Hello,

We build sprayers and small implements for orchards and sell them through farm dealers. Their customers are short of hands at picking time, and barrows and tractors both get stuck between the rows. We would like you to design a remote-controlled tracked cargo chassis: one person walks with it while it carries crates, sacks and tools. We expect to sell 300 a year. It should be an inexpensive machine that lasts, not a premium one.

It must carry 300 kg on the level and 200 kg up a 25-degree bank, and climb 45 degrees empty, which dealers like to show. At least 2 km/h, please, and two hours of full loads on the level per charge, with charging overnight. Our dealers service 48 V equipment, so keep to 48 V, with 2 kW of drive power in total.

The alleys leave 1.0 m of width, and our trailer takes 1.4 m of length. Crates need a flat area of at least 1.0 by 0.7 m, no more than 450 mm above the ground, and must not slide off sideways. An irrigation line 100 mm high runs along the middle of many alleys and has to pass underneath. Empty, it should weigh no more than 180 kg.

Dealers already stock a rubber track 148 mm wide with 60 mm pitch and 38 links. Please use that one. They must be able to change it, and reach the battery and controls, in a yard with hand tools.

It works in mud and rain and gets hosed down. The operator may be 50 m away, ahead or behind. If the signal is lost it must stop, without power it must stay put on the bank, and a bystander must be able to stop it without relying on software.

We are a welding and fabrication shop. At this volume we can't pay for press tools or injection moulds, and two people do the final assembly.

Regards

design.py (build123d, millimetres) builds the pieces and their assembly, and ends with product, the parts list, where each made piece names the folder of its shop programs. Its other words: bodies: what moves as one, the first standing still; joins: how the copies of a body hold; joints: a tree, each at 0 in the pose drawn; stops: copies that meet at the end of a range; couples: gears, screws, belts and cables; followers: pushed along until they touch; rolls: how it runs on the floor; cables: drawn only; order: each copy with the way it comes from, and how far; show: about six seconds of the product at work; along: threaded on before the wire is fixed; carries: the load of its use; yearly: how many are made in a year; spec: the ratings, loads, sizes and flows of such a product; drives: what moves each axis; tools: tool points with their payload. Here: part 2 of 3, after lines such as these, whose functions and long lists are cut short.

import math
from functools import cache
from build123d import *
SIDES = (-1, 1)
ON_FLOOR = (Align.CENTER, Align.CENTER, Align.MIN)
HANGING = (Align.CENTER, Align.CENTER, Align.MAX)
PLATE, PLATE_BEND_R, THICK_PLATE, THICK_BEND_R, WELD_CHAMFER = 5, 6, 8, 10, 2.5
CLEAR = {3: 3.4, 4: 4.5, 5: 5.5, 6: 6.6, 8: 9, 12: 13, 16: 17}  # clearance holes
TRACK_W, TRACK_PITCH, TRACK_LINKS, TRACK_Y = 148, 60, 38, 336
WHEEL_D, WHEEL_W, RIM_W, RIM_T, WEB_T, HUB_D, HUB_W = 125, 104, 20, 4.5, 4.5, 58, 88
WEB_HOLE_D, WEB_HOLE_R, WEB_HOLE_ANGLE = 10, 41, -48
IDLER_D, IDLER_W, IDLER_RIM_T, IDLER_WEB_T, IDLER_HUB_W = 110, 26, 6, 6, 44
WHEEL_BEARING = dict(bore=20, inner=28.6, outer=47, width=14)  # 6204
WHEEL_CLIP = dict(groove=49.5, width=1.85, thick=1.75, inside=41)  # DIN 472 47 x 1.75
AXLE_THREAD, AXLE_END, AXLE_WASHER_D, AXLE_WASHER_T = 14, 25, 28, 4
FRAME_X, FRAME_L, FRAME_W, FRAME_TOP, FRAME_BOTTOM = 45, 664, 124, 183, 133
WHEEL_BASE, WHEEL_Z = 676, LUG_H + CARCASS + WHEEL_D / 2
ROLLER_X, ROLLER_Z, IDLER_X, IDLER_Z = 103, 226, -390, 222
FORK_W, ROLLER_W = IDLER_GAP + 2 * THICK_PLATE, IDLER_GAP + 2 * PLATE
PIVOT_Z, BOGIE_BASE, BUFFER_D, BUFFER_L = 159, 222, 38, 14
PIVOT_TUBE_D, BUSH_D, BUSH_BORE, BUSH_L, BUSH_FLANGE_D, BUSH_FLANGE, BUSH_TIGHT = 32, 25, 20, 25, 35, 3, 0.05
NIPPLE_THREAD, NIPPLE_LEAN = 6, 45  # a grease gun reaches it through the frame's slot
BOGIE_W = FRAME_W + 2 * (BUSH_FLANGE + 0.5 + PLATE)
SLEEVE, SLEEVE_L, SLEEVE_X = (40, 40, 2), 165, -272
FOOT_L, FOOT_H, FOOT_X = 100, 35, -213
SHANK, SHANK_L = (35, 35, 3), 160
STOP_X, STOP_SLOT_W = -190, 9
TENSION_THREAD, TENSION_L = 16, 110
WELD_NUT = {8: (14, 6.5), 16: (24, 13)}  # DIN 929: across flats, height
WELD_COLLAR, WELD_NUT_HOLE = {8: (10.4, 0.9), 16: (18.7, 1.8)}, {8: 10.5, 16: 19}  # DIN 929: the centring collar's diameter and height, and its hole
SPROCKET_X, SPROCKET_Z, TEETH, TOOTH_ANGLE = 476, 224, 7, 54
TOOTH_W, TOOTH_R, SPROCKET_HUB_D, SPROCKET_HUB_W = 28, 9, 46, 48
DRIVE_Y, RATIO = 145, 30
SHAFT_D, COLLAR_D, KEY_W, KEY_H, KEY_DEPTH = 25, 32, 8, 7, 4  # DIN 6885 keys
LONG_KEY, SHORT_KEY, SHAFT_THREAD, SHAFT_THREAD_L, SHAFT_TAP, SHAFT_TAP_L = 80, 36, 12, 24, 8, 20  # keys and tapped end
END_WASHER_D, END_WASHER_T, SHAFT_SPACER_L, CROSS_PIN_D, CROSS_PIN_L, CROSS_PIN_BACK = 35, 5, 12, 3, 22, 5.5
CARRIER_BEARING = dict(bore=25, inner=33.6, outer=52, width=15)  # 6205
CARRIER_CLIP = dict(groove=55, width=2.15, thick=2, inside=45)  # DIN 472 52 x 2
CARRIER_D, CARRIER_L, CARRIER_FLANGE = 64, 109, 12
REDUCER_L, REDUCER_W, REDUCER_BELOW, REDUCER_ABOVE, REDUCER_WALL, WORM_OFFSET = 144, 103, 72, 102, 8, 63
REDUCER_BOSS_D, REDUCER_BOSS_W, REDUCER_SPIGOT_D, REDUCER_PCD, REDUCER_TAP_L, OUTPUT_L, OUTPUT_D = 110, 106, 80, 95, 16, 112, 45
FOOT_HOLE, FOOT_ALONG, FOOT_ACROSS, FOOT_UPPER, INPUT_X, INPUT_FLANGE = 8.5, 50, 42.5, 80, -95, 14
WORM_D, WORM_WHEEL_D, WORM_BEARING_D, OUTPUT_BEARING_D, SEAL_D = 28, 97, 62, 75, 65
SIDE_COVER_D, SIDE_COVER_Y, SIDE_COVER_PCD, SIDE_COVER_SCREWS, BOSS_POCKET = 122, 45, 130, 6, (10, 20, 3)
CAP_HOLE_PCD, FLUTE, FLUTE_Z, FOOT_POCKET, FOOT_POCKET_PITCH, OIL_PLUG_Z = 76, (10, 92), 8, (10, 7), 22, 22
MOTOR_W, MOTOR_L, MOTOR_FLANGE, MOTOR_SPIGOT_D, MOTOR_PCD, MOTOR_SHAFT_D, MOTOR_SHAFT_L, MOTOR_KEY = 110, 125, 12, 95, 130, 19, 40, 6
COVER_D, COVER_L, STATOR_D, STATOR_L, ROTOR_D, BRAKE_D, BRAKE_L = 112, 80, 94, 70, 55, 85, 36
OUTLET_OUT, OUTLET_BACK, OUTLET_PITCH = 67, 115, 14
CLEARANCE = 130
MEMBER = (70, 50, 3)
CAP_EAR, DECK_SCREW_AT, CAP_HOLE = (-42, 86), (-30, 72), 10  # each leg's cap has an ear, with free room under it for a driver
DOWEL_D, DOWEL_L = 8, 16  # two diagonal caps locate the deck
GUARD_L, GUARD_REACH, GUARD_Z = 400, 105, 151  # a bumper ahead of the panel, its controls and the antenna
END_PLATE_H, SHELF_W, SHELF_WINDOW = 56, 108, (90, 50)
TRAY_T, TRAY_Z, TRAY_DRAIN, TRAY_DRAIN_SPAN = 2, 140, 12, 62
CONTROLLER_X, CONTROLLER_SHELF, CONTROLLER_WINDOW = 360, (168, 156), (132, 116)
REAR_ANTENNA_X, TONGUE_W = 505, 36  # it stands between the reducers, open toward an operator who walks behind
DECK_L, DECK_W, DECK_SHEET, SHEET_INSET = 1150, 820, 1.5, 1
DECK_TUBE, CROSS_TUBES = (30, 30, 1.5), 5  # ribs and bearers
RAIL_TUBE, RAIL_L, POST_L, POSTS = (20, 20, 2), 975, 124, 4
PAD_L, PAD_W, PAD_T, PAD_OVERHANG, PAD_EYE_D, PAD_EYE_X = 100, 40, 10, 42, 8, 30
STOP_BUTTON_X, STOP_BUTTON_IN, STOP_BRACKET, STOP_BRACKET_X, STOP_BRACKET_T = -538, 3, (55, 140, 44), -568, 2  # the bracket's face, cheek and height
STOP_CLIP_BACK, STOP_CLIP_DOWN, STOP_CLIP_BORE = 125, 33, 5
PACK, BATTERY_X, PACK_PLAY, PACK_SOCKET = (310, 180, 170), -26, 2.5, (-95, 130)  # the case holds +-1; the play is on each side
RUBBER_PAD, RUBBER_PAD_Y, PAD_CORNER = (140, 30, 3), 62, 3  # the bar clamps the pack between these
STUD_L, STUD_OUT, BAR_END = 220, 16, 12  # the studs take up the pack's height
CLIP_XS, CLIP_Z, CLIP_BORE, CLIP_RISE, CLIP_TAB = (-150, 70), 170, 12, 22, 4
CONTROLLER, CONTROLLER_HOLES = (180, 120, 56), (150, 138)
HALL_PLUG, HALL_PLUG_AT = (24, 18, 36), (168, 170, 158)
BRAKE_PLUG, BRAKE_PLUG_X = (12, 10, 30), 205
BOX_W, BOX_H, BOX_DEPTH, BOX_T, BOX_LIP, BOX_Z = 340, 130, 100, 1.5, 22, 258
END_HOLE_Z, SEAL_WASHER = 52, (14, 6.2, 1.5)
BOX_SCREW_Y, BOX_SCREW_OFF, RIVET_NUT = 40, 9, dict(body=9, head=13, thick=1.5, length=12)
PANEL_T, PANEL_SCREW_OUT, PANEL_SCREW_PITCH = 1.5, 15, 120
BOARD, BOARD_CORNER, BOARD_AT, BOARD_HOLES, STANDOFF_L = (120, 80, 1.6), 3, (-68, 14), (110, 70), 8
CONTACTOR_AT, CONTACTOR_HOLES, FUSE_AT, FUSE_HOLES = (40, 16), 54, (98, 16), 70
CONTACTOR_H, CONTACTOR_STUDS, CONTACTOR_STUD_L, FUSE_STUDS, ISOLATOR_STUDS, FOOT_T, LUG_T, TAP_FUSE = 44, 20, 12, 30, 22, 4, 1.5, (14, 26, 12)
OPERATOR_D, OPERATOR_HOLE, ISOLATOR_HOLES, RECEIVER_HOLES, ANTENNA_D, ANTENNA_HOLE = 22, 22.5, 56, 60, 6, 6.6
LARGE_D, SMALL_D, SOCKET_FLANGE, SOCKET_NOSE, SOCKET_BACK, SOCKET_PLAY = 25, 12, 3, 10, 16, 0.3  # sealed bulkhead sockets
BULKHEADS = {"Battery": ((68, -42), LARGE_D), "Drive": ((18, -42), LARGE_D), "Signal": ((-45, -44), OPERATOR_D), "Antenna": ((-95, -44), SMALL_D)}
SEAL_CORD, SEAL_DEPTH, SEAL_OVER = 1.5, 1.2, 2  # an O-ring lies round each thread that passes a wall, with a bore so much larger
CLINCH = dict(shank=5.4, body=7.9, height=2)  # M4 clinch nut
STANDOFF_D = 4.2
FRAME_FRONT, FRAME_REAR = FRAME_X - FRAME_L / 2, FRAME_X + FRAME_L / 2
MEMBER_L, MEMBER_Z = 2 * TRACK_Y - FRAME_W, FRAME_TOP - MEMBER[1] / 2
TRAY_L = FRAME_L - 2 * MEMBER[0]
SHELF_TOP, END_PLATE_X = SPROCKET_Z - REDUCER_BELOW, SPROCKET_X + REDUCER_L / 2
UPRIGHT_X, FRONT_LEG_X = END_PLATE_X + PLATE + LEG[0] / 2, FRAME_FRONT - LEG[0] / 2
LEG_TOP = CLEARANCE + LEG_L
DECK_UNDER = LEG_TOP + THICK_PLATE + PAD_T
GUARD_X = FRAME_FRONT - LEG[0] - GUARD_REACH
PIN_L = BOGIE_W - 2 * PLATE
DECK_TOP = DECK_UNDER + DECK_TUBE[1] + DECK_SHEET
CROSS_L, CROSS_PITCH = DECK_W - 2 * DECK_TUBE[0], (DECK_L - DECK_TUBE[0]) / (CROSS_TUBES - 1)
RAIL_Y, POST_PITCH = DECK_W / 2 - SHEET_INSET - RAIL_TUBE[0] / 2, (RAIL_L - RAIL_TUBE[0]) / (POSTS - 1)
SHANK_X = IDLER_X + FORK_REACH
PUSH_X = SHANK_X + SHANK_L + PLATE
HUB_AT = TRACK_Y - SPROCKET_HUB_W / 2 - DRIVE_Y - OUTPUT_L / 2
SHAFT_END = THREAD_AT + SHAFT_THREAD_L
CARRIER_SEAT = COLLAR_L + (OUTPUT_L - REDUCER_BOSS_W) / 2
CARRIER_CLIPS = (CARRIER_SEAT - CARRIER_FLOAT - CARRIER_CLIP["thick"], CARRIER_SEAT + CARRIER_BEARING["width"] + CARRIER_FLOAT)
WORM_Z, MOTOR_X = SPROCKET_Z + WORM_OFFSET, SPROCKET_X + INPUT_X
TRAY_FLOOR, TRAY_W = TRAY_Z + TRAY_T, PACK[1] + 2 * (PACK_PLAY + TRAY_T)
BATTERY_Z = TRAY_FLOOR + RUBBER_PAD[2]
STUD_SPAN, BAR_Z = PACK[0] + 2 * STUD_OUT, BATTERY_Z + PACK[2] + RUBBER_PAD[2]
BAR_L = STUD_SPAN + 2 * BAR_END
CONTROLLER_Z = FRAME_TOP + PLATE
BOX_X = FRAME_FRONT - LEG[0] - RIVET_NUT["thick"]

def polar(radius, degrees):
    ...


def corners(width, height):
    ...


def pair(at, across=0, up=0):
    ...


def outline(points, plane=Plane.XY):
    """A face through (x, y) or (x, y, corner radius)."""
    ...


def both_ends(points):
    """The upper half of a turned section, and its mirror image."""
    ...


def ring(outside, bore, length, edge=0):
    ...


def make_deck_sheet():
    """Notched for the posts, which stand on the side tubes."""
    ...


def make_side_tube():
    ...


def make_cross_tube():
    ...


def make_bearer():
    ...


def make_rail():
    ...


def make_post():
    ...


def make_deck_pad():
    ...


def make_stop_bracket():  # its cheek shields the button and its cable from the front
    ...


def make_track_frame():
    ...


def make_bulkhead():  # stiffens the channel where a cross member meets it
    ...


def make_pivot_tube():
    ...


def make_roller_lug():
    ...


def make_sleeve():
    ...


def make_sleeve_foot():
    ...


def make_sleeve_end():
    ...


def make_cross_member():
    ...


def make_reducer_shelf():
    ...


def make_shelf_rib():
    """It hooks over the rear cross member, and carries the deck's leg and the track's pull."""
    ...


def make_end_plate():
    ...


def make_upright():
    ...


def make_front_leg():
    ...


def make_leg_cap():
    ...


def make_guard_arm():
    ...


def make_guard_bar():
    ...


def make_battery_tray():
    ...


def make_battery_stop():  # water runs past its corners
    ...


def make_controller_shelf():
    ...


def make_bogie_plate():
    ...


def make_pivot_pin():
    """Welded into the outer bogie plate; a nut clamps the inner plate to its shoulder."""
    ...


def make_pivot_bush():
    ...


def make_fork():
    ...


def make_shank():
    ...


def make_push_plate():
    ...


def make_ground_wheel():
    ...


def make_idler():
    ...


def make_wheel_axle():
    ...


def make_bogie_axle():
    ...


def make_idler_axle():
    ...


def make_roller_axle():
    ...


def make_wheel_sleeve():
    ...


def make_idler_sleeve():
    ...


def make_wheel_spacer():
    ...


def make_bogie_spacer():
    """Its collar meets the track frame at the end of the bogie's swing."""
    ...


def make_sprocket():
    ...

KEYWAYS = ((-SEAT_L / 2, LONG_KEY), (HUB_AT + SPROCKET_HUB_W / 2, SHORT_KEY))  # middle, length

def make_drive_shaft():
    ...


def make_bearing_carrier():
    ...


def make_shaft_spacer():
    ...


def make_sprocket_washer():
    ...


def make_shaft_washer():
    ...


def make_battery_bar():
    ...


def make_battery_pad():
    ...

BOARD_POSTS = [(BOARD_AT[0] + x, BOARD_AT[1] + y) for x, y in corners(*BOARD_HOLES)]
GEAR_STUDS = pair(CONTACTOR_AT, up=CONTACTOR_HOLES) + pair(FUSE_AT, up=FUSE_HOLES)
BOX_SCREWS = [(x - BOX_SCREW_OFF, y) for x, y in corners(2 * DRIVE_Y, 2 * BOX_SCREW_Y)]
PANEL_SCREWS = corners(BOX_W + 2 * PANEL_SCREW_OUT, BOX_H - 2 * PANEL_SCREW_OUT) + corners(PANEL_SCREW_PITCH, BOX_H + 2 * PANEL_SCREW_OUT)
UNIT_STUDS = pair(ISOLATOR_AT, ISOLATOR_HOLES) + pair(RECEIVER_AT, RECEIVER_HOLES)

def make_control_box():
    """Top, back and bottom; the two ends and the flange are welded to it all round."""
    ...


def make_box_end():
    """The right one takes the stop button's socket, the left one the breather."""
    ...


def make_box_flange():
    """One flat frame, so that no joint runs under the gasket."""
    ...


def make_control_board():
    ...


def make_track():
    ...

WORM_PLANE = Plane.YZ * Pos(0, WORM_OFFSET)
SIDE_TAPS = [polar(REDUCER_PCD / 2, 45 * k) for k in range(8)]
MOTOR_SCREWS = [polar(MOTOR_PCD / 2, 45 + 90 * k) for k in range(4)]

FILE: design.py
def make_reducer_housing():
    with BuildPart() as housing:
        half, middle, height = REDUCER_L / 2, (REDUCER_ABOVE - REDUCER_BELOW) / 2, REDUCER_ABOVE + REDUCER_BELOW
        with BuildSketch(Plane.XZ):
            with Locations((0, middle)):
                RectangleRounded(REDUCER_L, height, 4)
        extrude(amount=REDUCER_W / 2, both=True)
        with BuildSketch(Plane.XZ) as pockets:
            with Locations((0, middle)):
                RectangleRounded(REDUCER_L - 2 * REDUCER_WALL, height - 2 * REDUCER_WALL, 1)
            Circle(SIDE_COVER_D / 2, mode=Mode.SUBTRACT)
        for side in SIDES:
            extrude(pockets.sketch.moved(Pos(0, side * REDUCER_W / 2)), 18, dir=(0, -side, 0), mode=Mode.SUBTRACT)
        with Locations(WORM_PLANE):
            Cylinder(WORM_BEARING_D / 2 + 6, REDUCER_L - 2)
        with Locations(Plane.XZ):
            Cylinder(REDUCER_BOSS_D / 2, REDUCER_BOSS_W)
            Cylinder(REDUCER_SPIGOT_D / 2, OUTPUT_L - 1)
        # pockets between the tapped holes of both side flanges
        for side in SIDES:
            with BuildSketch(Plane.XZ.offset(side * REDUCER_BOSS_W / 2)):
                with PolarLocations(REDUCER_PCD / 2, 8, 22.5):
                    RectangleRounded(*BOSS_POCKET)
            extrude(amount=5, both=True, mode=Mode.SUBTRACT)
        # the side cover: its seam, and its lugs with their screw heads
        with Locations(Plane.XZ.offset(SIDE_COVER_Y)):
            with PolarLocations(SIDE_COVER_PCD / 2, SIDE_COVER_SCREWS, 30):
                Cylinder(6.5, 12, align=HANGING)
                Cylinder(3.5, 5, align=ON_FLOOR)
        with BuildSketch(Plane.XZ.offset(SIDE_COVER_Y + 5)):
            with PolarLocations(SIDE_COVER_PCD / 2, SIDE_COVER_SCREWS, 30):
                RegularPolygon(2, 6)
        extrude(amount=-3, mode=Mode.SUBTRACT)
        with BuildSketch(Plane.XZ.offset(SIDE_COVER_Y - 6)):
            Circle(SIDE_COVER_D / 2 + 1)
            Circle(SIDE_COVER_D / 2 - 1, mode=Mode.SUBTRACT)
        extrude(amount=0.8, mode=Mode.SUBTRACT)
        # rear face: flutes, pockets beside the upper holes, four holes round the worm's cap, oil plug
        with BuildSketch(Plane.YZ.offset(half)):
            with Locations(*pair((0, FLUTE_Z), 2 * FOOT_ACROSS)):
                RectangleRounded(*FLUTE, 2)
            with Locations(*[(y, FOOT_UPPER + z) for y, z in corners(2 * FOOT_ACROSS, FOOT_POCKET_PITCH)]):
                RectangleRounded(*FOOT_POCKET, 1.5)
            with Locations((0, WORM_OFFSET)):
                with PolarLocations(CAP_HOLE_PCD / 2, 4, 45):
                    Circle(2.5)
            with Locations((0, OIL_PLUG_Z)):
                Circle(7)
                Circle(5.5, mode=Mode.SUBTRACT)
                RegularPolygon(3, 6)
        extrude(amount=-2.5, mode=Mode.SUBTRACT)
        # motor flange
        with Locations(WORM_PLANE * Pos(0, 0, INPUT_X)):
            Cylinder(WORM_BEARING_D / 2 + 4, -INPUT_X - half, align=ON_FLOOR)
        with BuildSketch(Plane.YZ.offset(INPUT_X)):
            with Locations((0, WORM_OFFSET)):
                RectangleRounded(MOTOR_W, MOTOR_W, 9)
                with Locations(*MOTOR_SCREWS):
                    Circle(4, mode=Mode.SUBTRACT)
        extrude(amount=INPUT_FLANGE)
        # gear chamber, bearing seats and seal bores
        revolve(outline(both_ends([(0, OUTPUT_L / 2), (SEAL_D / 2, OUTPUT_L / 2), (SEAL_D / 2, 40), (OUTPUT_BEARING_D / 2, 40), (OUTPUT_BEARING_D / 2, 24),
                                   (WORM_WHEEL_D / 2 + 7, 24)])), Axis.Y, mode=Mode.SUBTRACT)
        seat, spigot = WORM_BEARING_D / 2, MOTOR_SPIGOT_D / 2 + 0.02
        revolve(outline([(INPUT_X, 0), (INPUT_X, spigot), (INPUT_X + 4, spigot), (INPUT_X + 4, 19), (-68, 19), (-68, seat), (-54, seat), (-54, 26),
                         (45, 26), (45, seat), (half, seat), (half, 0)], Plane.XZ.shift_origin((0, 0, WORM_OFFSET))), Axis((0, 0, WORM_OFFSET), (1, 0, 0)), mode=Mode.SUBTRACT)
        # cooling fins and breather
        with Locations((0, 0, REDUCER_ABOVE)):
            with GridLocations(0, 9, 1, 8):
                Box(REDUCER_L - 40, 5, 3, mode=Mode.SUBTRACT)
        with Locations((-58, 0, REDUCER_ABOVE)):
            Cylinder(7, 8, align=ON_FLOOR)
        with Locations((half, 0, -10)):
            with GridLocations(0, 10, 1, 6):
                Box(8, 6, 46, mode=Mode.SUBTRACT)
        with Locations(Plane.XZ):
            for side in SIDES:
                with Locations(*[(x, z, side * REDUCER_BOSS_W / 2) for x, z in SIDE_TAPS]):
                    Cylinder(4, 2 * REDUCER_TAP_L, mode=Mode.SUBTRACT)
        with Locations(*[(x, y, z) for x, y in corners(2 * FOOT_ALONG, 2 * FOOT_ACROSS) for z in (-REDUCER_BELOW, REDUCER_ABOVE)]):
            Cylinder(FOOT_HOLE / 2, 2 * REDUCER_WALL + 1, mode=Mode.SUBTRACT)
        with Locations(Plane.YZ.offset(half)):
            with Locations(*[(s * FOOT_ACROSS, z) for s in SIDES for z in (-FOOT_ALONG, FOOT_UPPER)]):
                Cylinder(FOOT_HOLE / 2, 2 * REDUCER_WALL + 1, mode=Mode.SUBTRACT)
    return housing.part


def make_worm_wheel():
    """The wheel on its hollow output."""
    with BuildPart() as wheel:
        revolve(outline(both_ends([(SHAFT_D / 2, OUTPUT_L / 2), (OUTPUT_D / 2 - 0.05, OUTPUT_L / 2), (OUTPUT_D / 2 - 0.05, 23.9), (26, 23.9), (26, 6),
                                   (40, 6), (40, 13), (WORM_WHEEL_D / 2, 13)]), Plane.XZ), Axis.Z)
        Box(SHAFT_D / 2 + KEY_H - KEY_DEPTH + 0.3, KEY_W, OUTPUT_L, align=(Align.MIN, Align.CENTER, Align.CENTER), mode=Mode.SUBTRACT)
    return wheel.part


def make_worm():
    """The worm with its hollow input."""
    with BuildPart() as worm:
        start, bore = INPUT_X + 5, MOTOR_SHAFT_D / 2 + 0.01
        revolve(outline([(bore, start), (17.45, start), (17.45, -53.9), (20, -53.9), (20, -46), (11, -46), (11, -28), (WORM_D / 2, -28), (WORM_D / 2, 28),
                         (11, 28), (11, 40), (15, 40), (15, 44.9), (12.45, 44.9), (12.45, 62), (0, 62), (0, start + 38), (bore, start + 38)], Plane.XZ), Axis.Z)
        with Locations((0, 0, start)):
            Box(MOTOR_SHAFT_D / 2 + 2.8, MOTOR_KEY, 38, align=(Align.MIN, Align.CENTER, Align.MIN), mode=Mode.SUBTRACT)
    return worm.part


def make_output_seal():
    """A radial shaft seal; its lip is drawn as moulded, smaller than the shaft."""
    with BuildPart() as seal:
        shaft, seat = OUTPUT_D / 2, SEAL_D / 2
        revolve(outline([(seat + 0.15, 0), (seat + 0.15, 10), (shaft + 1, 10), (shaft + 1, 5), (shaft - 0.5, 3), (shaft + 0.5, 1.5), (shaft + 2.5, 1.5),
                         (shaft + 2.5, 8), (seat - 1.5, 8), (seat - 1.5, 0)], Plane.XZ), Axis.Z)
    return seal.part


def make_worm_cap():
    with BuildPart() as cap:
        Cylinder(WORM_BEARING_D / 2, 9, align=ON_FLOOR)
        fillet(cap.edges().sort_by(Axis.Z)[-1], 2)
    return cap.part


# ---------------------------------------------------------------- motor, bought: shaft toward +Z, cable outlet toward +X

def make_motor_case():
    with BuildPart() as case:
        with BuildSketch():
            RectangleRounded(MOTOR_W, MOTOR_W, 9)
            with Locations(*MOTOR_SCREWS):
                Circle(CLEAR[8] / 2, mode=Mode.SUBTRACT)
        extrude(amount=-MOTOR_FLANGE)
        Cylinder(MOTOR_SPIGOT_D / 2, 3, align=ON_FLOOR)
        with BuildSketch():
            Rectangle(MOTOR_W, MOTOR_W)
            Rectangle(MOTOR_W, MOTOR_W, rotation=45, mode=Mode.INTERSECT)
            with PolarLocations(MOTOR_W / 2, 4):
                with GridLocations(0, 8, 1, 5):
                    Rectangle(7, 4, mode=Mode.SUBTRACT)  # cooling ribs
        extrude(amount=-MOTOR_L)
        with Locations((MOTOR_W / 2 - 4, 0, -OUTLET_BACK)):
            Box(28, 46, 50, align=(Align.MIN, Align.CENTER, Align.MIN))  # terminal box
        with Locations((0, 0, -MOTOR_FLANGE)):
            Cylinder(STATOR_D / 2, MOTOR_L - 2 * MOTOR_FLANGE, align=HANGING, mode=Mode.SUBTRACT)
        Hole(10.05)
    return case.part


def make_motor_rotor():
    with BuildPart() as rotor:
        Cylinder(MOTOR_SHAFT_D / 2, MOTOR_SHAFT_L, align=ON_FLOOR)
        chamfer(rotor.edges().sort_by(Axis.Z)[-1], 1)
        with Locations((0, 0, 6)):
            Box(MOTOR_SHAFT_D / 2 + 2.5, MOTOR_KEY, 30, align=(Align.MIN, Align.CENTER, Align.MIN))
        fan = -MOTOR_L - BRAKE_L - 4
        Cylinder(10, -fan, align=HANGING)
        with Locations((0, 0, -MOTOR_L / 2)):
            Cylinder(ROTOR_D / 2, STATOR_L)
            Cylinder(13, MOTOR_L - 2 * MOTOR_FLANGE - 0.2)
        with Locations((0, 0, fan)):
            Cylinder(14, 18, align=HANGING)
            with PolarLocations(28, 6):
                Box(32, 2, 18, align=HANGING)
    return rotor.part


def make_fan_cover():
    with BuildPart() as cover:
        r = COVER_D / 2
        revolve(outline([(r, 0), (r, 25 - COVER_L, 20), (r - 6, -COVER_L, 3), (0, -COVER_L), (0, 1.5 - COVER_L), (r - 7.4, 1.5 - COVER_L, 1.5),
                         (r - 1.5, 25 - COVER_L, 18.5), (r - 1.5, -3), (r - 6, -3), (r - 6, 0)], Plane.XZ), Axis.Z)
        with Locations(*[(x, y, -COVER_L) for x in range(-35, 36, 10) for y in range(-35, 36, 10) if math.hypot(x, y) < 40]):
            Box(6, 6, 4, mode=Mode.SUBTRACT)
    return cover.part


# ---------------------------------------------------------------- electric units, bought

def make_battery_pack():
    with BuildPart() as pack:
        Box(*PACK, align=ON_FLOOR)
        fillet(pack.edges().filter_by(Axis.Z), 6)
        chamfer(pack.edges().group_by(Axis.Z)[0], 3)  # leads it into the tray
        with Locations(*[(s * PACK[0] / 2, 0, PACK[2] - 30) for s in SIDES]):
            Box(24, 100, 25, mode=Mode.SUBTRACT)  # hand grips
        with Locations(Plane.XZ.offset(PACK[1] / 2) * Pos(*PACK_SOCKET)):
            Cylinder(LARGE_D / 2 + 4, SOCKET_FLANGE, align=ON_FLOOR)
            Cylinder(LARGE_D / 2, SOCKET_FLANGE + SOCKET_NOSE, align=ON_FLOOR)
    return pack.part


SOCKETS = {"supply": (0, 17, 24), "command": (0, 41, 14),  # y, z, diameter; each is keyed
           "left phases": (-42, 18, 20), "right phases": (42, 18, 20), "left hall": (-42, 40, 12), "right hall": (42, 40, 12)}
SOCKET_L = 10


def make_controller():
    with BuildPart() as controller:
        Box(*CONTROLLER, align=ON_FLOOR)
        fillet(controller.edges().filter_by(Axis.X).group_by(Axis.Z)[-1], 5)
        Box(CONTROLLER[0], CONTROLLER_HOLES[1] + 14, 3, align=ON_FLOOR)
        with Locations((0, 0, CONTROLLER[2])):
            with GridLocations(0, 10, 1, 10):
                Box(CONTROLLER[0], 6, 12, mode=Mode.SUBTRACT)
        with Locations(*corners(*CONTROLLER_HOLES)):
            Hole(CLEAR[5] / 2)
        for y, z, d in SOCKETS.values():
            with Locations(Plane.YZ.offset(-CONTROLLER[0] / 2) * Pos(y, z)):
                Cylinder(d / 2, SOCKET_L, align=HANGING)
                Box(d / 2 + 2, 3, SOCKET_L, align=(Align.MIN, Align.CENTER, Align.MAX))
    return controller.part


def footed_unit(holes, width, turn=90):
    """The base of a unit that two M4 studs hold."""
    with BuildSketch() as base:
        SlotCenterToCenter(holes, width, rotation=turn)
        with PolarLocations(holes / 2, 2, turn):
            Circle(CLEAR[4] / 2, mode=Mode.SUBTRACT)
    return base.sketch


def seal_groove(d):
    """For the O-ring round a thread of this diameter."""
    with BuildSketch() as groove:
        middle = (d + SEAL_OVER + SEAL_CORD) / 2
        Circle(middle + 1)
        Circle(middle - 1, mode=Mode.SUBTRACT)
    return groove.sketch


def make_contactor():
    with BuildPart() as contactor:
        extrude(footed_unit(CONTACTOR_HOLES, 14), FOOT_T)
        Cylinder(20, CONTACTOR_H, align=ON_FLOOR)
        with Locations(*[(*p, CONTACTOR_H) for p in pair((0, 0), CONTACTOR_STUDS)]):
            Cylinder(4, CONTACTOR_STUD_L, align=ON_FLOOR)
    return contactor.part


def make_fuse():
    with BuildPart() as fuse:
        extrude(footed_unit(FUSE_HOLES, 16), FOOT_T)
        Box(22, 56, 18, align=ON_FLOOR)
        with Locations(*[(*p, 18) for p in pair((0, 0), up=FUSE_STUDS)]):
            Cylinder(4, 8, align=ON_FLOOR)
    return fuse.part


def make_tap_fuse():
    """Its lug lies on a stud of the contactor, so no thin wire comes before it."""
    with BuildPart() as tap:
        with BuildSketch():
            with Locations((0, 8)):
                SlotCenterToCenter(16, 13, rotation=90)
            Circle(4.2, mode=Mode.SUBTRACT)
        extrude(amount=LUG_T)
        with Locations((0, 11)):
            Box(*TAP_FUSE, align=(Align.CENTER, Align.MIN, Align.MIN))
    return tap.part


def operator(head_d, head_h, stem):
    """A sealed 22 mm panel operator with its two terminals; the panel's face is z = 0."""
    with BuildPart() as piece:
        Cylinder(OPERATOR_D / 2 + 4, 3, align=ON_FLOOR)
        extrude(seal_groove(OPERATOR_D), SEAL_DEPTH, mode=Mode.SUBTRACT)
        Cylinder(8, stem + 4, align=ON_FLOOR)
        with Locations((0, 0, stem + 3)):
            Cylinder(head_d / 2, head_h, align=ON_FLOOR)
        fillet(piece.edges().sort_by(Axis.Z)[-1], head_h / 2)
        Cylinder(OPERATOR_D / 2, 16, align=HANGING)
        Cylinder(9.5, 30, align=HANGING)
        with Locations(*[(s * 5, 0, -30) for s in SIDES]):
            Box(3, 3, 5, align=HANGING)
    return piece.part


def make_isolator():
    with BuildPart() as isolator:
        extrude(footed_unit(ISOLATOR_HOLES, 16, 0), -FOOT_T)
        Cylinder(21, 24, align=HANGING)
        extrude(seal_groove(OPERATOR_D), -SEAL_DEPTH, mode=Mode.SUBTRACT)
        Cylinder(OPERATOR_D / 2, 8, align=ON_FLOOR)
        Box(20, 6, 24, align=ON_FLOOR)
        with Locations(*[(*p, -24) for p in pair((0, 0), ISOLATOR_STUDS)]):
            Cylinder(4, 8, align=HANGING)
    return isolator.part


def make_receiver():
    with BuildPart() as receiver:
        extrude(footed_unit(RECEIVER_HOLES, 12, 0), -FOOT_T)
        Box(47, 26, 15, align=HANGING)
        extrude(seal_groove(ANTENNA_D), -SEAL_DEPTH, mode=Mode.SUBTRACT)
        Cylinder(ANTENNA_D / 2, 9, align=ON_FLOOR)
    return receiver.part


def make_antenna():
    """An elbow on a swivel nut: the whip stands upright, behind the guard."""
    with BuildPart() as antenna:
        Cylinder(5, 24, align=ON_FLOOR)
        Cylinder(ANTENNA_D / 2, 8, align=ON_FLOOR, mode=Mode.SUBTRACT)
        revolve(outline([(0, 0), (4.5, 0), (4.5, 25), (3.5, 95, 3), (0, 95)], Plane.XY.offset(19)), Axis((0, 0, 19), (0, 1, 0)))
    return antenna.part


def make_rear_antenna():
    with BuildPart() as antenna:
        revolve(outline([(0, -14), (SMALL_D / 2, -14), (SMALL_D / 2, 0), (11, 0), (11, 6), (5, 14), (3.5, 110, 3), (0, 110)], Plane.XZ), Axis.Z)
    return antenna.part


def bulkhead_socket(d, nose=SOCKET_NOSE):
    """The wall's outer face is z = 0; the plug's coupling nut screws onto the nose. Key and pins are left off"""
    with BuildPart() as piece:
        Cylinder(d / 2 + 4, SOCKET_FLANGE, align=ON_FLOOR)
        extrude(seal_groove(d), SEAL_DEPTH, mode=Mode.SUBTRACT)
        Cylinder(d / 2, SOCKET_FLANGE + nose, align=ON_FLOOR)
        Cylinder(d / 2, SOCKET_BACK, align=HANGING)
    return piece.part


def plug_length(d):
    return d + 14


def cable_plug(d):
    """A coupling nut and a tail; the gland in the tail that seals and grips the leads is left off"""
    with BuildPart() as piece:
        r, grip, end, way = d / 2, SOCKET_NOSE + 4, plug_length(d), d // 3
        revolve(outline([(r, 0), (r + 3.5, 0), (r + 3.5, grip), (r + 1, grip), (r - 1, end), (way, end), (way, SOCKET_NOSE + 1), (r, SOCKET_NOSE + 1)], Plane.XZ), Axis.Z)
    return piece.part


def inline_plug(size):  # plug and socket as one
    with BuildPart() as mated:
        Box(*size)
        fillet(mated.edges().filter_by(Axis.Z), 2)
        with Locations((0, size[1] / 2, 0)):
            Box(size[0] / 3, 5, size[2] / 2)  # latch
        Hole(2.3)
    return mated.part


def cable_clip(bore):
    with BuildPart() as clip:
        with BuildSketch(Plane.YZ):
            with Locations((CLIP_RISE, bore / 2 + 1.5)):
                Circle(bore / 2 + 1.5)
            with Locations((-6, 0)):
                Rectangle(CLIP_RISE + 6, CLIP_TAB, align=Align.MIN)
            with Locations((CLIP_RISE, bore / 2 + 1.5)):
                Circle(bore / 2, mode=Mode.SUBTRACT)
        extrude(amount=6, both=True)
        Hole(CLEAR[4] / 2)
    return clip.part


# ---------------------------------------------------------------- standard parts

NUT = {4: (7, 3.2), 6: (10, 5.2), 8: (13, 6.8), 12: (18, 10.8), 14: (21, 7), 16: (24, 14.8)}  # across flats, height; M14 is the thin nut
WASHER = {6: (6.4, 12, 1.6), 8: (8.4, 16, 1.6), 14: (15, AXLE_WASHER_D, AXLE_WASHER_T)}


def hexagon(flats, height):
    with BuildPart() as piece:
        with BuildSketch():
            RegularPolygon(flats / 2, 6, major_radius=False)
        extrude(amount=height)
        bevel = 0.062 * flats
        revolve(outline([(0, 0), (flats / 2, 0), (flats * 0.58, bevel), (flats * 0.58, height - bevel), (flats / 2, height), (0, height)], Plane.XZ), Axis.Z, mode=Mode.INTERSECT)
    return piece.part


@cache
def nut(d, flats=None, height=None, collar=0):
    with BuildPart() as piece:
        flats, height = flats or NUT[d][0], height or NUT[d][1]
        add(hexagon(flats, height))
        if collar:
            Cylinder(flats * 0.46, height + collar, align=ON_FLOOR)
        Hole(d / 2)
    return piece.part


def weld_nut(d):
    with BuildPart() as piece:
        add(hexagon(*WELD_NUT[d]))
        Cylinder(WELD_COLLAR[d][0] / 2, WELD_COLLAR[d][1], align=HANGING)
        Hole(d / 2)
    return piece.part


def make_dome_nut():
    with BuildPart() as dome:
        add(hexagon(NUT[AXLE_THREAD][0], 11.2))
        Cylinder(9.95, 28, align=ON_FLOOR)
        fillet(dome.edges().sort_by(Axis.Z)[-1], 9.6)
        Cylinder(AXLE_THREAD / 2, 16.8, align=ON_FLOOR, mode=Mode.SUBTRACT)
    return dome.part


def make_slotted_nut():
    with BuildPart() as slotted:
        add(nut(SHAFT_THREAD, height=10, collar=5))
        with Locations((0, 0, 10)):
            for turn in (0, 60, 120):
                Box(30, 3.5, 5, rotation=(0, 0, turn), align=ON_FLOOR, mode=Mode.SUBTRACT)
    return slotted.part


@cache
def screw(d, length, head_d, head_h, round_head=False):
    with BuildPart() as piece:
        Cylinder(head_d / 2, head_h, align=ON_FLOOR)
        fillet(piece.edges().sort_by(Axis.Z)[-1], head_h * (0.6 if round_head else 0.1))
        Cylinder(d / 2, length, align=HANGING)
        chamfer(piece.edges().sort_by(Axis.Z)[0], min(0.6, 0.12 * d))
        with BuildSketch(Plane.XY.offset(head_h)):
            RegularPolygon(0.43 * d, 6)
        extrude(amount=-0.55 * head_h, mode=Mode.SUBTRACT)
    return piece.part


def cap_screw(d, length):
    return screw(d, length, {5: 8.5, 6: 10, 8: 13}[d], d)


def pan_screw(d, length):
    return screw(d, length, *{3: (5.6, 2.4), 4: (8, 3.1)}[d], True)


def make_tension_screw():
    with BuildPart() as bolt:
        Cylinder(TENSION_THREAD / 2, TENSION_L, align=HANGING)
        chamfer(bolt.edges().sort_by(Axis.Z)[0], 0.6)
        add(hexagon(NUT[TENSION_THREAD][0], 10))
    return bolt.part


@cache
def washer(d):
    bore, outside, thick = WASHER[d]
    return ring(outside, bore, thick)


def inner_ring(size):
    return ring(size["inner"], size["bore"], size["width"])


def outer_ring(size):
    return ring(size["outer"], size["inner"] + 0.6, size["width"], 0.3)


def circlip(size):
    with BuildPart() as clip:
        add(ring(size["groove"], size["inside"], size["thick"]))
        Box(size["groove"], 10, 10, align=(Align.MIN, Align.CENTER, Align.CENTER), mode=Mode.SUBTRACT)
    return clip.part


def key(length):
    with BuildPart() as piece:
        with BuildSketch(Plane.YZ):
            SlotOverall(length, KEY_W, rotation=90)
        extrude(amount=KEY_H)
    return piece.part


@cache
def stud(d, length):
    with BuildPart() as piece:
        Cylinder(d / 2, length, align=HANGING)
        chamfer(piece.edges().sort_by(Axis.Z)[0], 0.1 * d)
    return piece.part


def make_clinch_stud():
    with BuildPart() as piece:
        add(stud(4, 12), rotation=(180, 0, 0))
    return piece.part


def make_cross_pin():
    with BuildPart() as pin:
        Cylinder(CROSS_PIN_D / 2, CROSS_PIN_L, rotation=(0, 90, 0))
    return pin.part


def make_clinch_nut():
    with BuildPart() as piece:
        Cylinder(CLINCH["body"] / 2, CLINCH["height"], align=ON_FLOOR)
        Cylinder(CLINCH["shank"] / 2, 0.9, align=HANGING)
        Hole(2)
    return piece.part


def make_rivet_nut():  # the bulge that setting raises behind the wall is left off
    with BuildPart() as rivet:
        Cylinder(RIVET_NUT["head"] / 2, RIVET_NUT["thick"], align=HANGING)
        Cylinder(RIVET_NUT["body"] / 2, RIVET_NUT["length"], align=HANGING)
        Hole(3)
    return rivet.part


def make_standoff():  # closed at the wall
    with BuildPart() as standoff:
        Cylinder(STANDOFF_D / 2, STANDOFF_L, align=ON_FLOOR)
        with Locations((0, 0, STANDOFF_L)):
            Hole(1.5, STANDOFF_L - 2)
    return standoff.part


def make_dowel():
    with BuildPart() as dowel:
        Cylinder(DOWEL_D / 2, DOWEL_L, align=ON_FLOOR)
        chamfer(dowel.edges().filter_by(GeomType.CIRCLE), 0.8)
    return dowel.part


def make_nipple():
    with BuildPart() as nipple:
        add(hexagon(7, 3))
        revolve(outline([(0, -5), (NIPPLE_THREAD / 2, -5), (NIPPLE_THREAD / 2, 2), (2.3, 3), (2.3, 5.5), (3.25, 7.5, 2), (2, 10), (0, 10)], Plane.XZ), Axis.Z)
        Hole(1)
    return nipple.part


@cache
def o_ring(bore):
    with BuildPart() as piece:
        Torus((bore + SEAL_CORD) / 2, SEAL_CORD / 2)
    return piece.part


# ---------------------------------------------------------------- places

def facing(x, y, z, way, across=None):
    """A place whose Z points along way. Unless across gives its X, its Y points up."""
    across = across or ((1, 0, 0) if way[2] else (-way[1], way[0], 0))
    return Location(Plane((x, y, z), x_dir=across, z_dir=way))


FORWARD, REARWARD, UP, DOWN = (-1, 0, 0), (1, 0, 0), (0, 0, 1), (0, 0, -1)
FLIP = Rot(180, 0, 0)


def sideways(side):
    return (0, side, 0)


def beside(x, z, side, end, offset):
    """On a track's axle line, offset from the track's middle toward end, and facing that way."""
    return facing(x, side * TRACK_Y + end * offset, z, sideways(end))


# x, z, side, width over the plates, width of the hub
GROUND_AXLES = [(FRAME_X + e * WHEEL_BASE / 2, WHEEL_Z, s, FRAME_W, HUB_W) for s in SIDES for e in SIDES]
BOGIE_AXLES = [(FRAME_X + e * BOGIE_BASE / 2, WHEEL_Z, s, BOGIE_W, HUB_W) for s in SIDES for e in SIDES]
IDLER_AXLES = [(IDLER_X, IDLER_Z, s, FORK_W, IDLER_HUB_W) for s in SIDES]
ROLLER_AXLES = [(ROLLER_X, ROLLER_Z, s, ROLLER_W, IDLER_HUB_W) for s in SIDES]
AXLES = GROUND_AXLES + BOGIE_AXLES + IDLER_AXLES + ROLLER_AXLES


def middles(axles):
    return [facing(x, side * TRACK_Y, z, sideways(-1)) for x, z, side, _, _ in axles]


def from_hubs(axles, offset):
    return [beside(x, z, side, end, hub / 2 + offset) for x, z, side, _, hub in axles for end in SIDES]


def from_plates(axles, offset):
    return [beside(x, z, side, end, width / 2 + offset) for x, z, side, width, _ in axles for end in SIDES]


def on_shaft(side, z):
    """Along a drive shaft from the reducer's outer face, X toward the keys."""
    x, up = polar(1, TOOTH_ANGLE)
    return facing(SPROCKET_X, side * (DRIVE_Y + OUTPUT_L / 2 + z), SPROCKET_Z, sideways(side), (x, 0, up))


def on_carrier(side, z):
    return facing(SPROCKET_X, side * (DRIVE_Y + REDUCER_BOSS_W / 2 + z), SPROCKET_Z, sideways(side))


def on_worm(side, x):
    return facing(SPROCKET_X + x, side * DRIVE_Y, WORM_Z, REARWARD, sideways(side))


def on_slide(side, x):
    return facing(x, side * TRACK_Y, IDLER_Z, REARWARD)


def in_box(at, z):
    return facing(BOX_X, 0, BOX_Z, FORWARD) * Pos(*at, z)


def on_back(name, z=0):
    """Behind the control box, on the axis of one of its sockets."""
    return in_box(BULKHEADS[name][0], -z) * FLIP


def on_end(side, z=0):
    """Outside an end of the control box, on the axis of its hole."""
    return facing(BOX_X - END_HOLE_Z, side * (BOX_W / 2 + z), BOX_Z, sideways(side))


def on_pivot(side, end, offset):
    return beside(FRAME_X, PIVOT_Z, side, end, offset)


def on_legs(z, thickness):
    """For a plate with an ear: turned over where the ear points toward -y."""
    return [Pos(x, y, z) if ear > 0 else Pos(x, y, z + thickness) * FLIP for (x, y), ear in zip(LEG_PLACES, EARS)]


FRAME_SIDES = [(s, e) for s in SIDES for e in SIDES]
LEG_PLACES = [(x, s * DRIVE_Y) for x in (UPRIGHT_X, FRONT_LEG_X) for s in SIDES]
EARS = (1, -1, -1, 1)  # inboard at the rear, between the reducers; outboard at the front, beside the control box
DECK_SCREWS = [(x + DECK_SCREW_AT[0], y + ear * DECK_SCREW_AT[1]) for (x, y), ear in zip(LEG_PLACES, EARS)]
PIVOT_PLACES = [facing(FRAME_X, s * TRACK_Y, PIVOT_Z, sideways(-1)) * Rot(0, 0, NIPPLE_LEAN) for s in SIDES]
STOP_Y, STOP_Z = DECK_W / 2 - STOP_BUTTON_IN, DECK_UNDER - STOP_BRACKET[2] / 2
STOP_PLACE = facing(STOP_BUTTON_X, STOP_Y, STOP_Z, sideways(1))
STOP_CLIP_PLACE = facing(STOP_BRACKET_X + STOP_BRACKET_T, STOP_Y - STOP_CLIP_BACK, DECK_UNDER - STOP_CLIP_DOWN, REARWARD)
PACK_PLUG = (BATTERY_X + PACK_SOCKET[0], -PACK[1] / 2 - SOCKET_FLANGE, BATTERY_Z + PACK_SOCKET[1])
TERMINALS = pair(CONTACTOR_AT, CONTACTOR_STUDS)  # output, input
CROSS_XS = [(k - (CROSS_TUBES - 1) / 2) * CROSS_PITCH for k in range(CROSS_TUBES)]
POST_XS = [(k - (POSTS - 1) / 2) * POST_PITCH for k in range(POSTS)]
DECK_MIDDLE = DECK_UNDER + DECK_TUBE[1] / 2
PANEL_BACK = BOX_DEPTH + CLINCH["height"]
PANEL_FACE = PANEL_BACK + PANEL_T
SLEEVE_END_X = SLEEVE_X + SLEEVE_L
TENSION_BACK = SLEEVE_END_X + PLATE + WELD_NUT[TENSION_THREAD][1] + NUT[TENSION_THREAD][1] + 0.7 - PUSH_X  # until the screw is out of both nuts
WASHER_T = WASHER[8][2]
FOOT_BOLTS = [(SPROCKET_X - FOOT_ALONG, s * DRIVE_Y + e * FOOT_ACROSS) for s, e in FRAME_SIDES]
CLIP_PLACES = [facing(x, s * TRAY_W / 2, CLIP_Z, sideways(s)) for s in SIDES for x in CLIP_XS]
PAD_XS = [BATTERY_X + e * PACK[0] / 4 for e in SIDES]
PAD_PLACES = [*[Pos(x, s * RUBBER_PAD_Y, TRAY_FLOOR) for x in PAD_XS for s in SIDES], *[Pos(x, 0, BATTERY_Z + PACK[2]) for x in PAD_XS]]
STUDS, BAR_TOP = pair((BATTERY_X, 0), STUD_SPAN), BAR_Z + RAIL_TUBE[1]

if __name__ == "__main__":
    def copies(piece, places):
        return [place * piece for place in places]

    ground_wheel, idler = make_ground_wheel(), make_idler()
    assembly = Compound(children=[
        *copies(make_track_frame(), [Pos(FRAME_X, s * TRACK_Y) for s in SIDES]),  # Track frame

        *copies(make_bulkhead(), [facing(FRAME_X + e * TRAY_L / 2, s * TRACK_Y, FRAME_BOTTOM, (-e, 0, 0)) for s, e in FRAME_SIDES]),  # Bulkhead
        *copies(make_pivot_tube(), PIVOT_PLACES),  # Pivot tube
        *copies(make_roller_lug(), from_plates(ROLLER_AXLES, -PLATE)),  # Roller lug
        *copies(make_sleeve_foot(), [beside(FOOT_X, FRAME_TOP + FOOT_H / 2, s, e, SLEEVE[0] / 2) for s, e in FRAME_SIDES]),  # Sleeve foot
        *copies(make_sleeve(), [on_slide(s, SLEEVE_X) for s in SIDES]),  # Sleeve
        *copies(make_sleeve_end(), [on_slide(s, SLEEVE_END_X) for s in SIDES]),  # Sleeve end
        *copies(weld_nut(16), [on_slide(s, SLEEVE_END_X + PLATE) for s in SIDES]),  # Tension weld nut
        *copies(weld_nut(8), [Pos(STOP_X, s * TRACK_Y, IDLER_Z + SLEEVE[1] / 2) for s in SIDES]),  # Stop weld nut
        *copies(make_cross_member(), [facing(FRAME_X + e * (FRAME_L - MEMBER[0]) / 2, -MEMBER_L / 2, MEMBER_Z, sideways(1)) for e in SIDES]),  # Cross member
        *copies(make_reducer_shelf(), [Pos(END_PLATE_X, s * DRIVE_Y, SHELF_TOP - PLATE) for s in SIDES]),  # Reducer shelf
        *copies(make_shelf_rib(), [facing(FRAME_REAR, s * DRIVE_Y + (e * (SHELF_W + THICK_PLATE) + THICK_PLATE) / 2, CLEARANCE, sideways(-1)) for s, e in FRAME_SIDES]),  # Shelf rib
        *copies(make_end_plate(), [facing(END_PLATE_X, s * DRIVE_Y, CLEARANCE + END_PLATE_H / 2, REARWARD) for s in SIDES]),  # End plate
        *copies(make_upright(), [Pos(x, y, CLEARANCE) for x, y in LEG_PLACES[:2]]),  # Upright
        *copies(make_front_leg(), [Pos(x, y, CLEARANCE) for x, y in LEG_PLACES[2:]]),  # Front leg
        *copies(make_leg_cap(), on_legs(LEG_TOP, THICK_PLATE)),  # Leg cap
        *copies(make_dowel(), [Pos(x, y, LEG_TOP) for x, y in LEG_PLACES[::3]]),  # Deck dowel
        *copies(make_guard_arm(), [facing(GUARD_X, s * DRIVE_Y, GUARD_Z, REARWARD) for s in SIDES]),  # Guard arm
        facing(GUARD_X - DECK_TUBE[0] / 2, -GUARD_L / 2, GUARD_Z, sideways(1)) * make_guard_bar(),  # Guard bar-1
        Pos(FRAME_X, 0, TRAY_Z) * make_battery_tray(),  # Battery tray-1
        *copies(make_battery_stop(), [facing(BATTERY_X + e * (PACK[0] / 2 + PACK_PLAY), 0, TRAY_FLOOR, (e, 0, 0)) for e in SIDES]),  # Battery stop
        Pos(CONTROLLER_X, 0, FRAME_TOP) * make_controller_shelf(),  # Controller shelf-1

        Pos(0, 0, DECK_TOP - DECK_SHEET) * make_deck_sheet(),  # Deck sheet-1
        *copies(make_side_tube(), [facing(-DECK_L / 2, s * (DECK_W - DECK_TUBE[0]) / 2, DECK_MIDDLE, REARWARD) for s in SIDES]),  # Side tube
        *copies(make_cross_tube(), [facing(x, -CROSS_L / 2, DECK_MIDDLE, sideways(1)) for x in CROSS_XS]),  # Cross tube
        *copies(make_bearer(), [facing(x + DECK_TUBE[0] / 2, s * DRIVE_Y, DECK_MIDDLE, REARWARD) for s in SIDES for x in CROSS_XS[:-1]]),  # Bearer
        *copies(make_deck_pad(), on_legs(DECK_UNDER - PAD_T, PAD_T)),  # Deck pad
        *copies(make_post(), [Pos(x, s * RAIL_Y, DECK_TOP - DECK_SHEET) for s in SIDES for x in POST_XS]),  # Post
        *copies(make_rail(), [facing(-RAIL_L / 2, s * RAIL_Y, DECK_TOP - DECK_SHEET + POST_L + RAIL_TUBE[1] / 2, REARWARD) for s in SIDES]),  # Rail
        *copies(washer(8), [facing(x, y, LEG_TOP, DOWN) for x, y in DECK_SCREWS]),  # Deck washer
        *copies(cap_screw(8, 20), [facing(x, y, LEG_TOP - WASHER_T, DOWN) for x, y in DECK_SCREWS]),  # Deck screw
        Pos(STOP_BRACKET_X, STOP_Y, DECK_UNDER) * make_stop_bracket(),  # Stop bracket-1
        STOP_PLACE * operator(40, 12, 10),  # Stop button-1
        STOP_CLIP_PLACE * cable_clip(STOP_CLIP_BORE),  # Stop clip-1

        *copies(make_pivot_bush(), [on_pivot(s, e, FRAME_W / 2) for s, e in FRAME_SIDES]),  # Pivot bush
        *copies(make_nipple(), [place * Pos(0, PIVOT_TUBE_D / 2) * Rot(-90, 0, 0) for place in PIVOT_PLACES]),  # Grease nipple
        *copies(make_bogie_plate(), [on_pivot(s, e, PIN_L / 2) for s, e in FRAME_SIDES]),  # Bogie plate
        *copies(make_pivot_pin(), [on_pivot(s, s, PIN_L / 2) * FLIP for s in SIDES]),  # Pivot pin
        *copies(washer(AXLE_THREAD), [on_pivot(s, -s, BOGIE_W / 2) for s in SIDES]),  # Pivot washer
        *copies(nut(AXLE_THREAD, height=12.8, collar=4.2), [on_pivot(s, -s, BOGIE_W / 2 + AXLE_WASHER_T) for s in SIDES]),  # Pivot nut
        *copies(make_fork(), [Pos(IDLER_X, s * TRACK_Y, IDLER_Z) for s in SIDES]),  # Fork
        *copies(make_shank(), [on_slide(s, SHANK_X) for s in SIDES]),  # Shank
        *copies(make_push_plate(), [on_slide(s, SHANK_X + SHANK_L) for s in SIDES]),  # Push plate
        *copies(make_tension_screw(), [on_slide(s, PUSH_X + TENSION_L) for s in SIDES]),  # Tension screw
        *copies(nut(16), [on_slide(s, SLEEVE_END_X + PLATE + WELD_NUT[16][1]) * Rot(0, 0, 30) for s in SIDES]),  # Lock nut
        *copies(cap_screw(8, 12), [Pos(STOP_X, s * TRACK_Y, IDLER_Z + SLEEVE[1] / 2 + WELD_NUT[8][1]) for s in SIDES]),  # Stop screw

        *copies(ground_wheel, [place * Rot(0, 0, 90) for place in middles(GROUND_AXLES)]),  # Ground wheel
        *copies(ground_wheel, [place * Rot(0, 0, turn) for place, turn in zip(middles(BOGIE_AXLES), (90, WEB_HOLE_ANGLE) * 2)]),  # Road wheel
        *copies(idler, middles(IDLER_AXLES)),  # Idler
        *copies(idler, middles(ROLLER_AXLES)),  # Carrier roller
        *copies(make_wheel_axle(), middles(GROUND_AXLES)),  # Wheel axle
        *copies(make_bogie_axle(), middles(BOGIE_AXLES)),  # Bogie axle
        *copies(make_idler_axle(), middles(IDLER_AXLES)),  # Idler axle
        *copies(make_roller_axle(), middles(ROLLER_AXLES)),  # Roller axle
        *copies(make_wheel_sleeve(), [place * Pos(0, 0, WHEEL_BEARING["width"] - HUB_W / 2) for place in middles(GROUND_AXLES + BOGIE_AXLES)]),  # Wheel sleeve
        *copies(make_idler_sleeve(), [place * Pos(0, 0, WHEEL_BEARING["width"] - IDLER_HUB_W / 2) for place in middles(IDLER_AXLES + ROLLER_AXLES)]),  # Idler sleeve
        *copies(make_wheel_spacer(), from_hubs(GROUND_AXLES + IDLER_AXLES + ROLLER_AXLES, 0)),  # Wheel spacer
        *copies(make_bogie_spacer(), from_hubs(BOGIE_AXLES, 0)),  # Bogie spacer
        *copies(inner_ring(WHEEL_BEARING), from_hubs(AXLES, -WHEEL_BEARING["width"])),  # Wheel bearing inner
        *copies(outer_ring(WHEEL_BEARING), from_hubs(AXLES, -WHEEL_BEARING["width"])),  # Wheel bearing outer
        *copies(circlip(WHEEL_CLIP), from_hubs(AXLES, -WHEEL_BEARING["width"] - WHEEL_CLIP["thick"])),  # Wheel circlip
        *copies(washer(AXLE_THREAD), from_plates(AXLES, 0)),  # Axle washer
        *copies(nut(AXLE_THREAD), from_plates(AXLES, AXLE_WASHER_T)),  # Axle nut
        *copies(make_dome_nut(), [place * Rot(0, 0, 30) for place in from_plates(AXLES, AXLE_WASHER_T + NUT[AXLE_THREAD][1])]),  # Dome nut
        *copies(make_track(), [facing(0, s * TRACK_Y, 0, sideways(-1)) for s in SIDES]),  # Track

        *copies(make_reducer_housing(), [Pos(SPROCKET_X, s * DRIVE_Y, SPROCKET_Z) for s in SIDES]),  # Reducer housing
        *copies(make_worm_wheel(), [on_shaft(s, -OUTPUT_L / 2) for s in SIDES]),  # Worm wheel
        *copies(make_worm(), [on_worm(s, 0) for s in SIDES]),  # Worm
        *copies(make_worm_cap(), [on_worm(s, REDUCER_L / 2 - 7) for s in SIDES]),  # Worm cap
        *copies(ring(OUTPUT_BEARING_D, OUTPUT_D, 16), [facing(SPROCKET_X, s * DRIVE_Y + e * 24, SPROCKET_Z, sideways(e)) for s, e in FRAME_SIDES]),  # Output bearing
        *copies(make_output_seal(), [facing(SPROCKET_X, s * DRIVE_Y + e * 44, SPROCKET_Z, sideways(e)) for s, e in FRAME_SIDES]),  # Output seal
        *copies(ring(WORM_BEARING_D, 35, 14), [on_worm(s, -68) for s in SIDES]),  # Input bearing
        *copies(ring(WORM_BEARING_D, 25, 17), [on_worm(s, 45) for s in SIDES]),  # Thrust bearing
        *copies(make_motor_case(), [on_worm(s, INPUT_X) for s in SIDES]),  # Motor case
        *copies(ring(STATOR_D, ROTOR_D + 1, STATOR_L), [on_worm(s, INPUT_X - (MOTOR_L + STATOR_L) / 2) for s in SIDES]),  # Motor stator
        *copies(make_motor_rotor(), [on_worm(s, INPUT_X) for s in SIDES]),  # Motor rotor
        *copies(ring(BRAKE_D, 21, BRAKE_L, 1), [on_worm(s, INPUT_X - MOTOR_L - BRAKE_L) for s in SIDES]),  # Motor brake
        *copies(make_fan_cover(), [on_worm(s, INPUT_X - MOTOR_L) for s in SIDES]),  # Fan cover
        *copies(cap_screw(8, 25), [on_worm(s, INPUT_X - MOTOR_FLANGE) * Pos(*p) * FLIP for s in SIDES for p in MOTOR_SCREWS]),  # Motor screw
        *copies(make_drive_shaft(), [on_shaft(s, 0) for s in SIDES]),  # Drive shaft
        *copies(key(LONG_KEY), [on_shaft(s, KEYWAYS[0][0]) * Pos(SHAFT_D / 2 - KEY_DEPTH, 0) for s in SIDES]),  # Reducer key
        *copies(key(SHORT_KEY), [on_shaft(s, KEYWAYS[1][0]) * Pos(SHAFT_D / 2 - KEY_DEPTH, 0) for s in SIDES]),  # Sprocket key
        *copies(make_shaft_washer(), [on_shaft(s, -OUTPUT_L) * FLIP for s in SIDES]),  # Shaft washer
        *copies(cap_screw(8, 20), [on_shaft(s, -OUTPUT_L - END_WASHER_T) * FLIP for s in SIDES]),  # Shaft screw
        *copies(make_bearing_carrier(), [on_carrier(s, 0) for s in SIDES]),  # Bearing carrier
        *copies(cap_screw(8, 25), [on_carrier(s, CARRIER_FLANGE) * Pos(*p) for s in SIDES for p in SIDE_TAPS[1::2]]),  # Carrier screw
        *copies(inner_ring(CARRIER_BEARING), [on_carrier(s, CARRIER_SEAT) for s in SIDES]),  # Carrier bearing inner
        *copies(outer_ring(CARRIER_BEARING), [on_carrier(s, CARRIER_SEAT) for s in SIDES]),  # Carrier bearing outer
        *copies(circlip(CARRIER_CLIP), [on_carrier(s, z) for s in SIDES for z in CARRIER_CLIPS]),  # Carrier circlip
        *copies(make_shaft_spacer(), [on_shaft(s, HUB_AT - SHAFT_SPACER_L) for s in SIDES]),  # Shaft spacer
        *copies(make_sprocket(), [on_shaft(s, HUB_AT + SPROCKET_HUB_W / 2) for s in SIDES]),  # Sprocket
        *copies(make_sprocket_washer(), [on_shaft(s, HUB_AT + SPROCKET_HUB_W) for s in SIDES]),  # Sprocket washer
        *copies(make_slotted_nut(), [on_shaft(s, HUB_AT + SPROCKET_HUB_W + END_WASHER_T) for s in SIDES]),  # Slotted nut
        *copies(make_cross_pin(), [on_shaft(s, SHAFT_END - CROSS_PIN_BACK) for s in SIDES]),  # Cross pin
        *copies(cap_screw(8, 25), [facing(x, y, SHELF_TOP - PLATE - WASHER_T, DOWN) for x, y in FOOT_BOLTS]
                + [facing(END_PLATE_X + PLATE + WASHER_T, y, SPROCKET_Z - FOOT_ALONG, REARWARD) for _, y in FOOT_BOLTS]),  # Reducer bolt
        *copies(washer(8), [facing(x, y, SHELF_TOP - PLATE, DOWN) for x, y in FOOT_BOLTS]
                + [facing(END_PLATE_X + PLATE, y, SPROCKET_Z - FOOT_ALONG, REARWARD) for _, y in FOOT_BOLTS]),  # Reducer washer
        *copies(nut(8, collar=2.4), [Pos(x, y, SHELF_TOP + REDUCER_WALL) for x, y in FOOT_BOLTS]
                + [facing(END_PLATE_X - REDUCER_WALL, y, SPROCKET_Z - FOOT_ALONG, FORWARD) for _, y in FOOT_BOLTS]),  # Reducer nut

        *copies(make_battery_pad(), PAD_PLACES),  # Battery pad
        Pos(BATTERY_X, 0, BATTERY_Z) * make_battery_pack(),  # Battery pack-1
        facing(BATTERY_X - BAR_L / 2, 0, BAR_Z + RAIL_TUBE[1] / 2, REARWARD) * make_battery_bar(),  # Battery bar-1
        *copies(stud(6, STUD_L), [Pos(x, y, CLEARANCE + STUD_L) for x, y in STUDS]),  # Battery stud
        *copies(nut(6), [Pos(x, y, TRAY_FLOOR) for x, y in STUDS]),  # Stud nut
        *copies(washer(6), [Pos(x, y, BAR_TOP) for x, y in STUDS]),  # Stud washer
        *copies(nut(6, collar=1.8), [facing(x, y, TRAY_Z, DOWN) for x, y in STUDS] + [Pos(x, y, BAR_TOP + WASHER[6][2]) for x, y in STUDS]),  # Stud lock nut
        *copies(make_clinch_stud(), [place * Pos(0, 0, -TRAY_T) for place in CLIP_PLACES] + [STOP_CLIP_PLACE * Pos(0, 0, -STOP_BRACKET_T)]),  # Clip stud
        *copies(cable_clip(CLIP_BORE), CLIP_PLACES),  # Cable clip
        *copies(nut(4, collar=1.8), [place * Pos(0, 0, CLIP_TAB) for place in (*CLIP_PLACES, STOP_CLIP_PLACE)]),  # Clip nut
        *copies(inline_plug(HALL_PLUG), [facing(HALL_PLUG_AT[0], s * HALL_PLUG_AT[1], HALL_PLUG_AT[2], sideways(s)) for s in SIDES]),  # Hall plug
        *copies(inline_plug(BRAKE_PLUG), [facing(BRAKE_PLUG_X, s * (DRIVE_Y + OUTLET_OUT), WORM_Z + OUTLET_PITCH, REARWARD) for s in SIDES]),  # Brake plug
        Pos(REAR_ANTENNA_X, 0, CONTROLLER_Z) * make_rear_antenna(),  # Rear antenna-1
        Pos(CONTROLLER_X, 0, CONTROLLER_Z) * make_controller(),  # Motor controller-1
        *copies(cap_screw(5, 8), [Pos(CONTROLLER_X + x, y, CONTROLLER_Z + 3) for x, y in corners(*CONTROLLER_HOLES)]),  # Controller screw

        in_box((0, 0), 0) * make_control_box(),  # Control box-1
        *copies(make_box_end(), [in_box((x, 0), 0) * Location(Plane.YZ) for x in (-BOX_W / 2, BOX_W / 2 - BOX_T)]),  # Box end
        in_box((0, 0), BOX_DEPTH - BOX_T) * make_box_flange(),  # Box flange-1
        *copies(make_rivet_nut(), [in_box(p, 0) for p in BOX_SCREWS]),  # Rivet nut
        *copies(ring(*SEAL_WASHER), [in_box(p, BOX_T) for p in BOX_SCREWS]),  # Sealing washer
        *copies(cap_screw(6, 16), [in_box(p, BOX_T + SEAL_WASHER[2]) for p in BOX_SCREWS]),  # Box screw
        *copies(make_clinch_nut(), [in_box(p, BOX_DEPTH) for p in PANEL_SCREWS]),  # Clinch nut
        *copies(make_standoff(), [in_box(p, 0) for p in BOARD_POSTS]),  # Standoff
        in_box(BOARD_AT, STANDOFF_L) * make_control_board(),  # Control board-1
        *copies(pan_screw(3, 6), [in_box(p, STANDOFF_L + BOARD[2]) for p in BOARD_POSTS]),  # Board screw
        in_box(CONTACTOR_AT, BOX_T) * make_contactor(),  # Contactor-1
        in_box(FUSE_AT, BOX_T) * make_fuse(),  # Main fuse-1
        *copies(make_tap_fuse(), [in_box(p, BOX_T + CONTACTOR_H) for p in TERMINALS]),  # Tap fuse
        *copies(nut(8), [in_box(p, BOX_T + CONTACTOR_H + LUG_T) for p in TERMINALS]),  # Terminal nut
        *copies(make_clinch_stud(), [in_box(p, 0) for p in GEAR_STUDS] + [in_box(p, PANEL_FACE) * FLIP for p in UNIT_STUDS]),  # Box stud
        *copies(nut(4, collar=1.8), [in_box(p, BOX_T + FOOT_T) for p in GEAR_STUDS] + [in_box(p, PANEL_BACK - FOOT_T) * FLIP for p in UNIT_STUDS]),  # Box nut
        on_back("Battery") * bulkhead_socket(LARGE_D),  # Battery socket-1
        on_back("Drive") * bulkhead_socket(LARGE_D),  # Drive socket-1
        on_back("Signal") * bulkhead_socket(OPERATOR_D),  # Signal socket-1
        on_back("Antenna") * bulkhead_socket(SMALL_D),  # Antenna socket-1
        on_end(1) * bulkhead_socket(SMALL_D),  # Stop socket-1
        on_end(-1) * bulkhead_socket(SMALL_D, 3),  # Breather-1
        *copies(cable_plug(LARGE_D), [on_back("Battery", SOCKET_FLANGE), facing(*PACK_PLUG, sideways(-1))]),  # Battery plug
        on_back("Drive", SOCKET_FLANGE) * cable_plug(LARGE_D),  # Drive plug-1
        on_back("Signal", SOCKET_FLANGE) * cable_plug(OPERATOR_D),  # Signal plug-1
        on_back("Antenna", SOCKET_FLANGE) * cable_plug(SMALL_D),  # Antenna plug-1
        on_end(1, SOCKET_FLANGE) * cable_plug(SMALL_D),  # Stop plug-1
        *copies(nut(LARGE_D, 30, 4), [on_back(name, -BOX_T) * FLIP for name in ("Battery", "Drive")]),  # Large ring nut
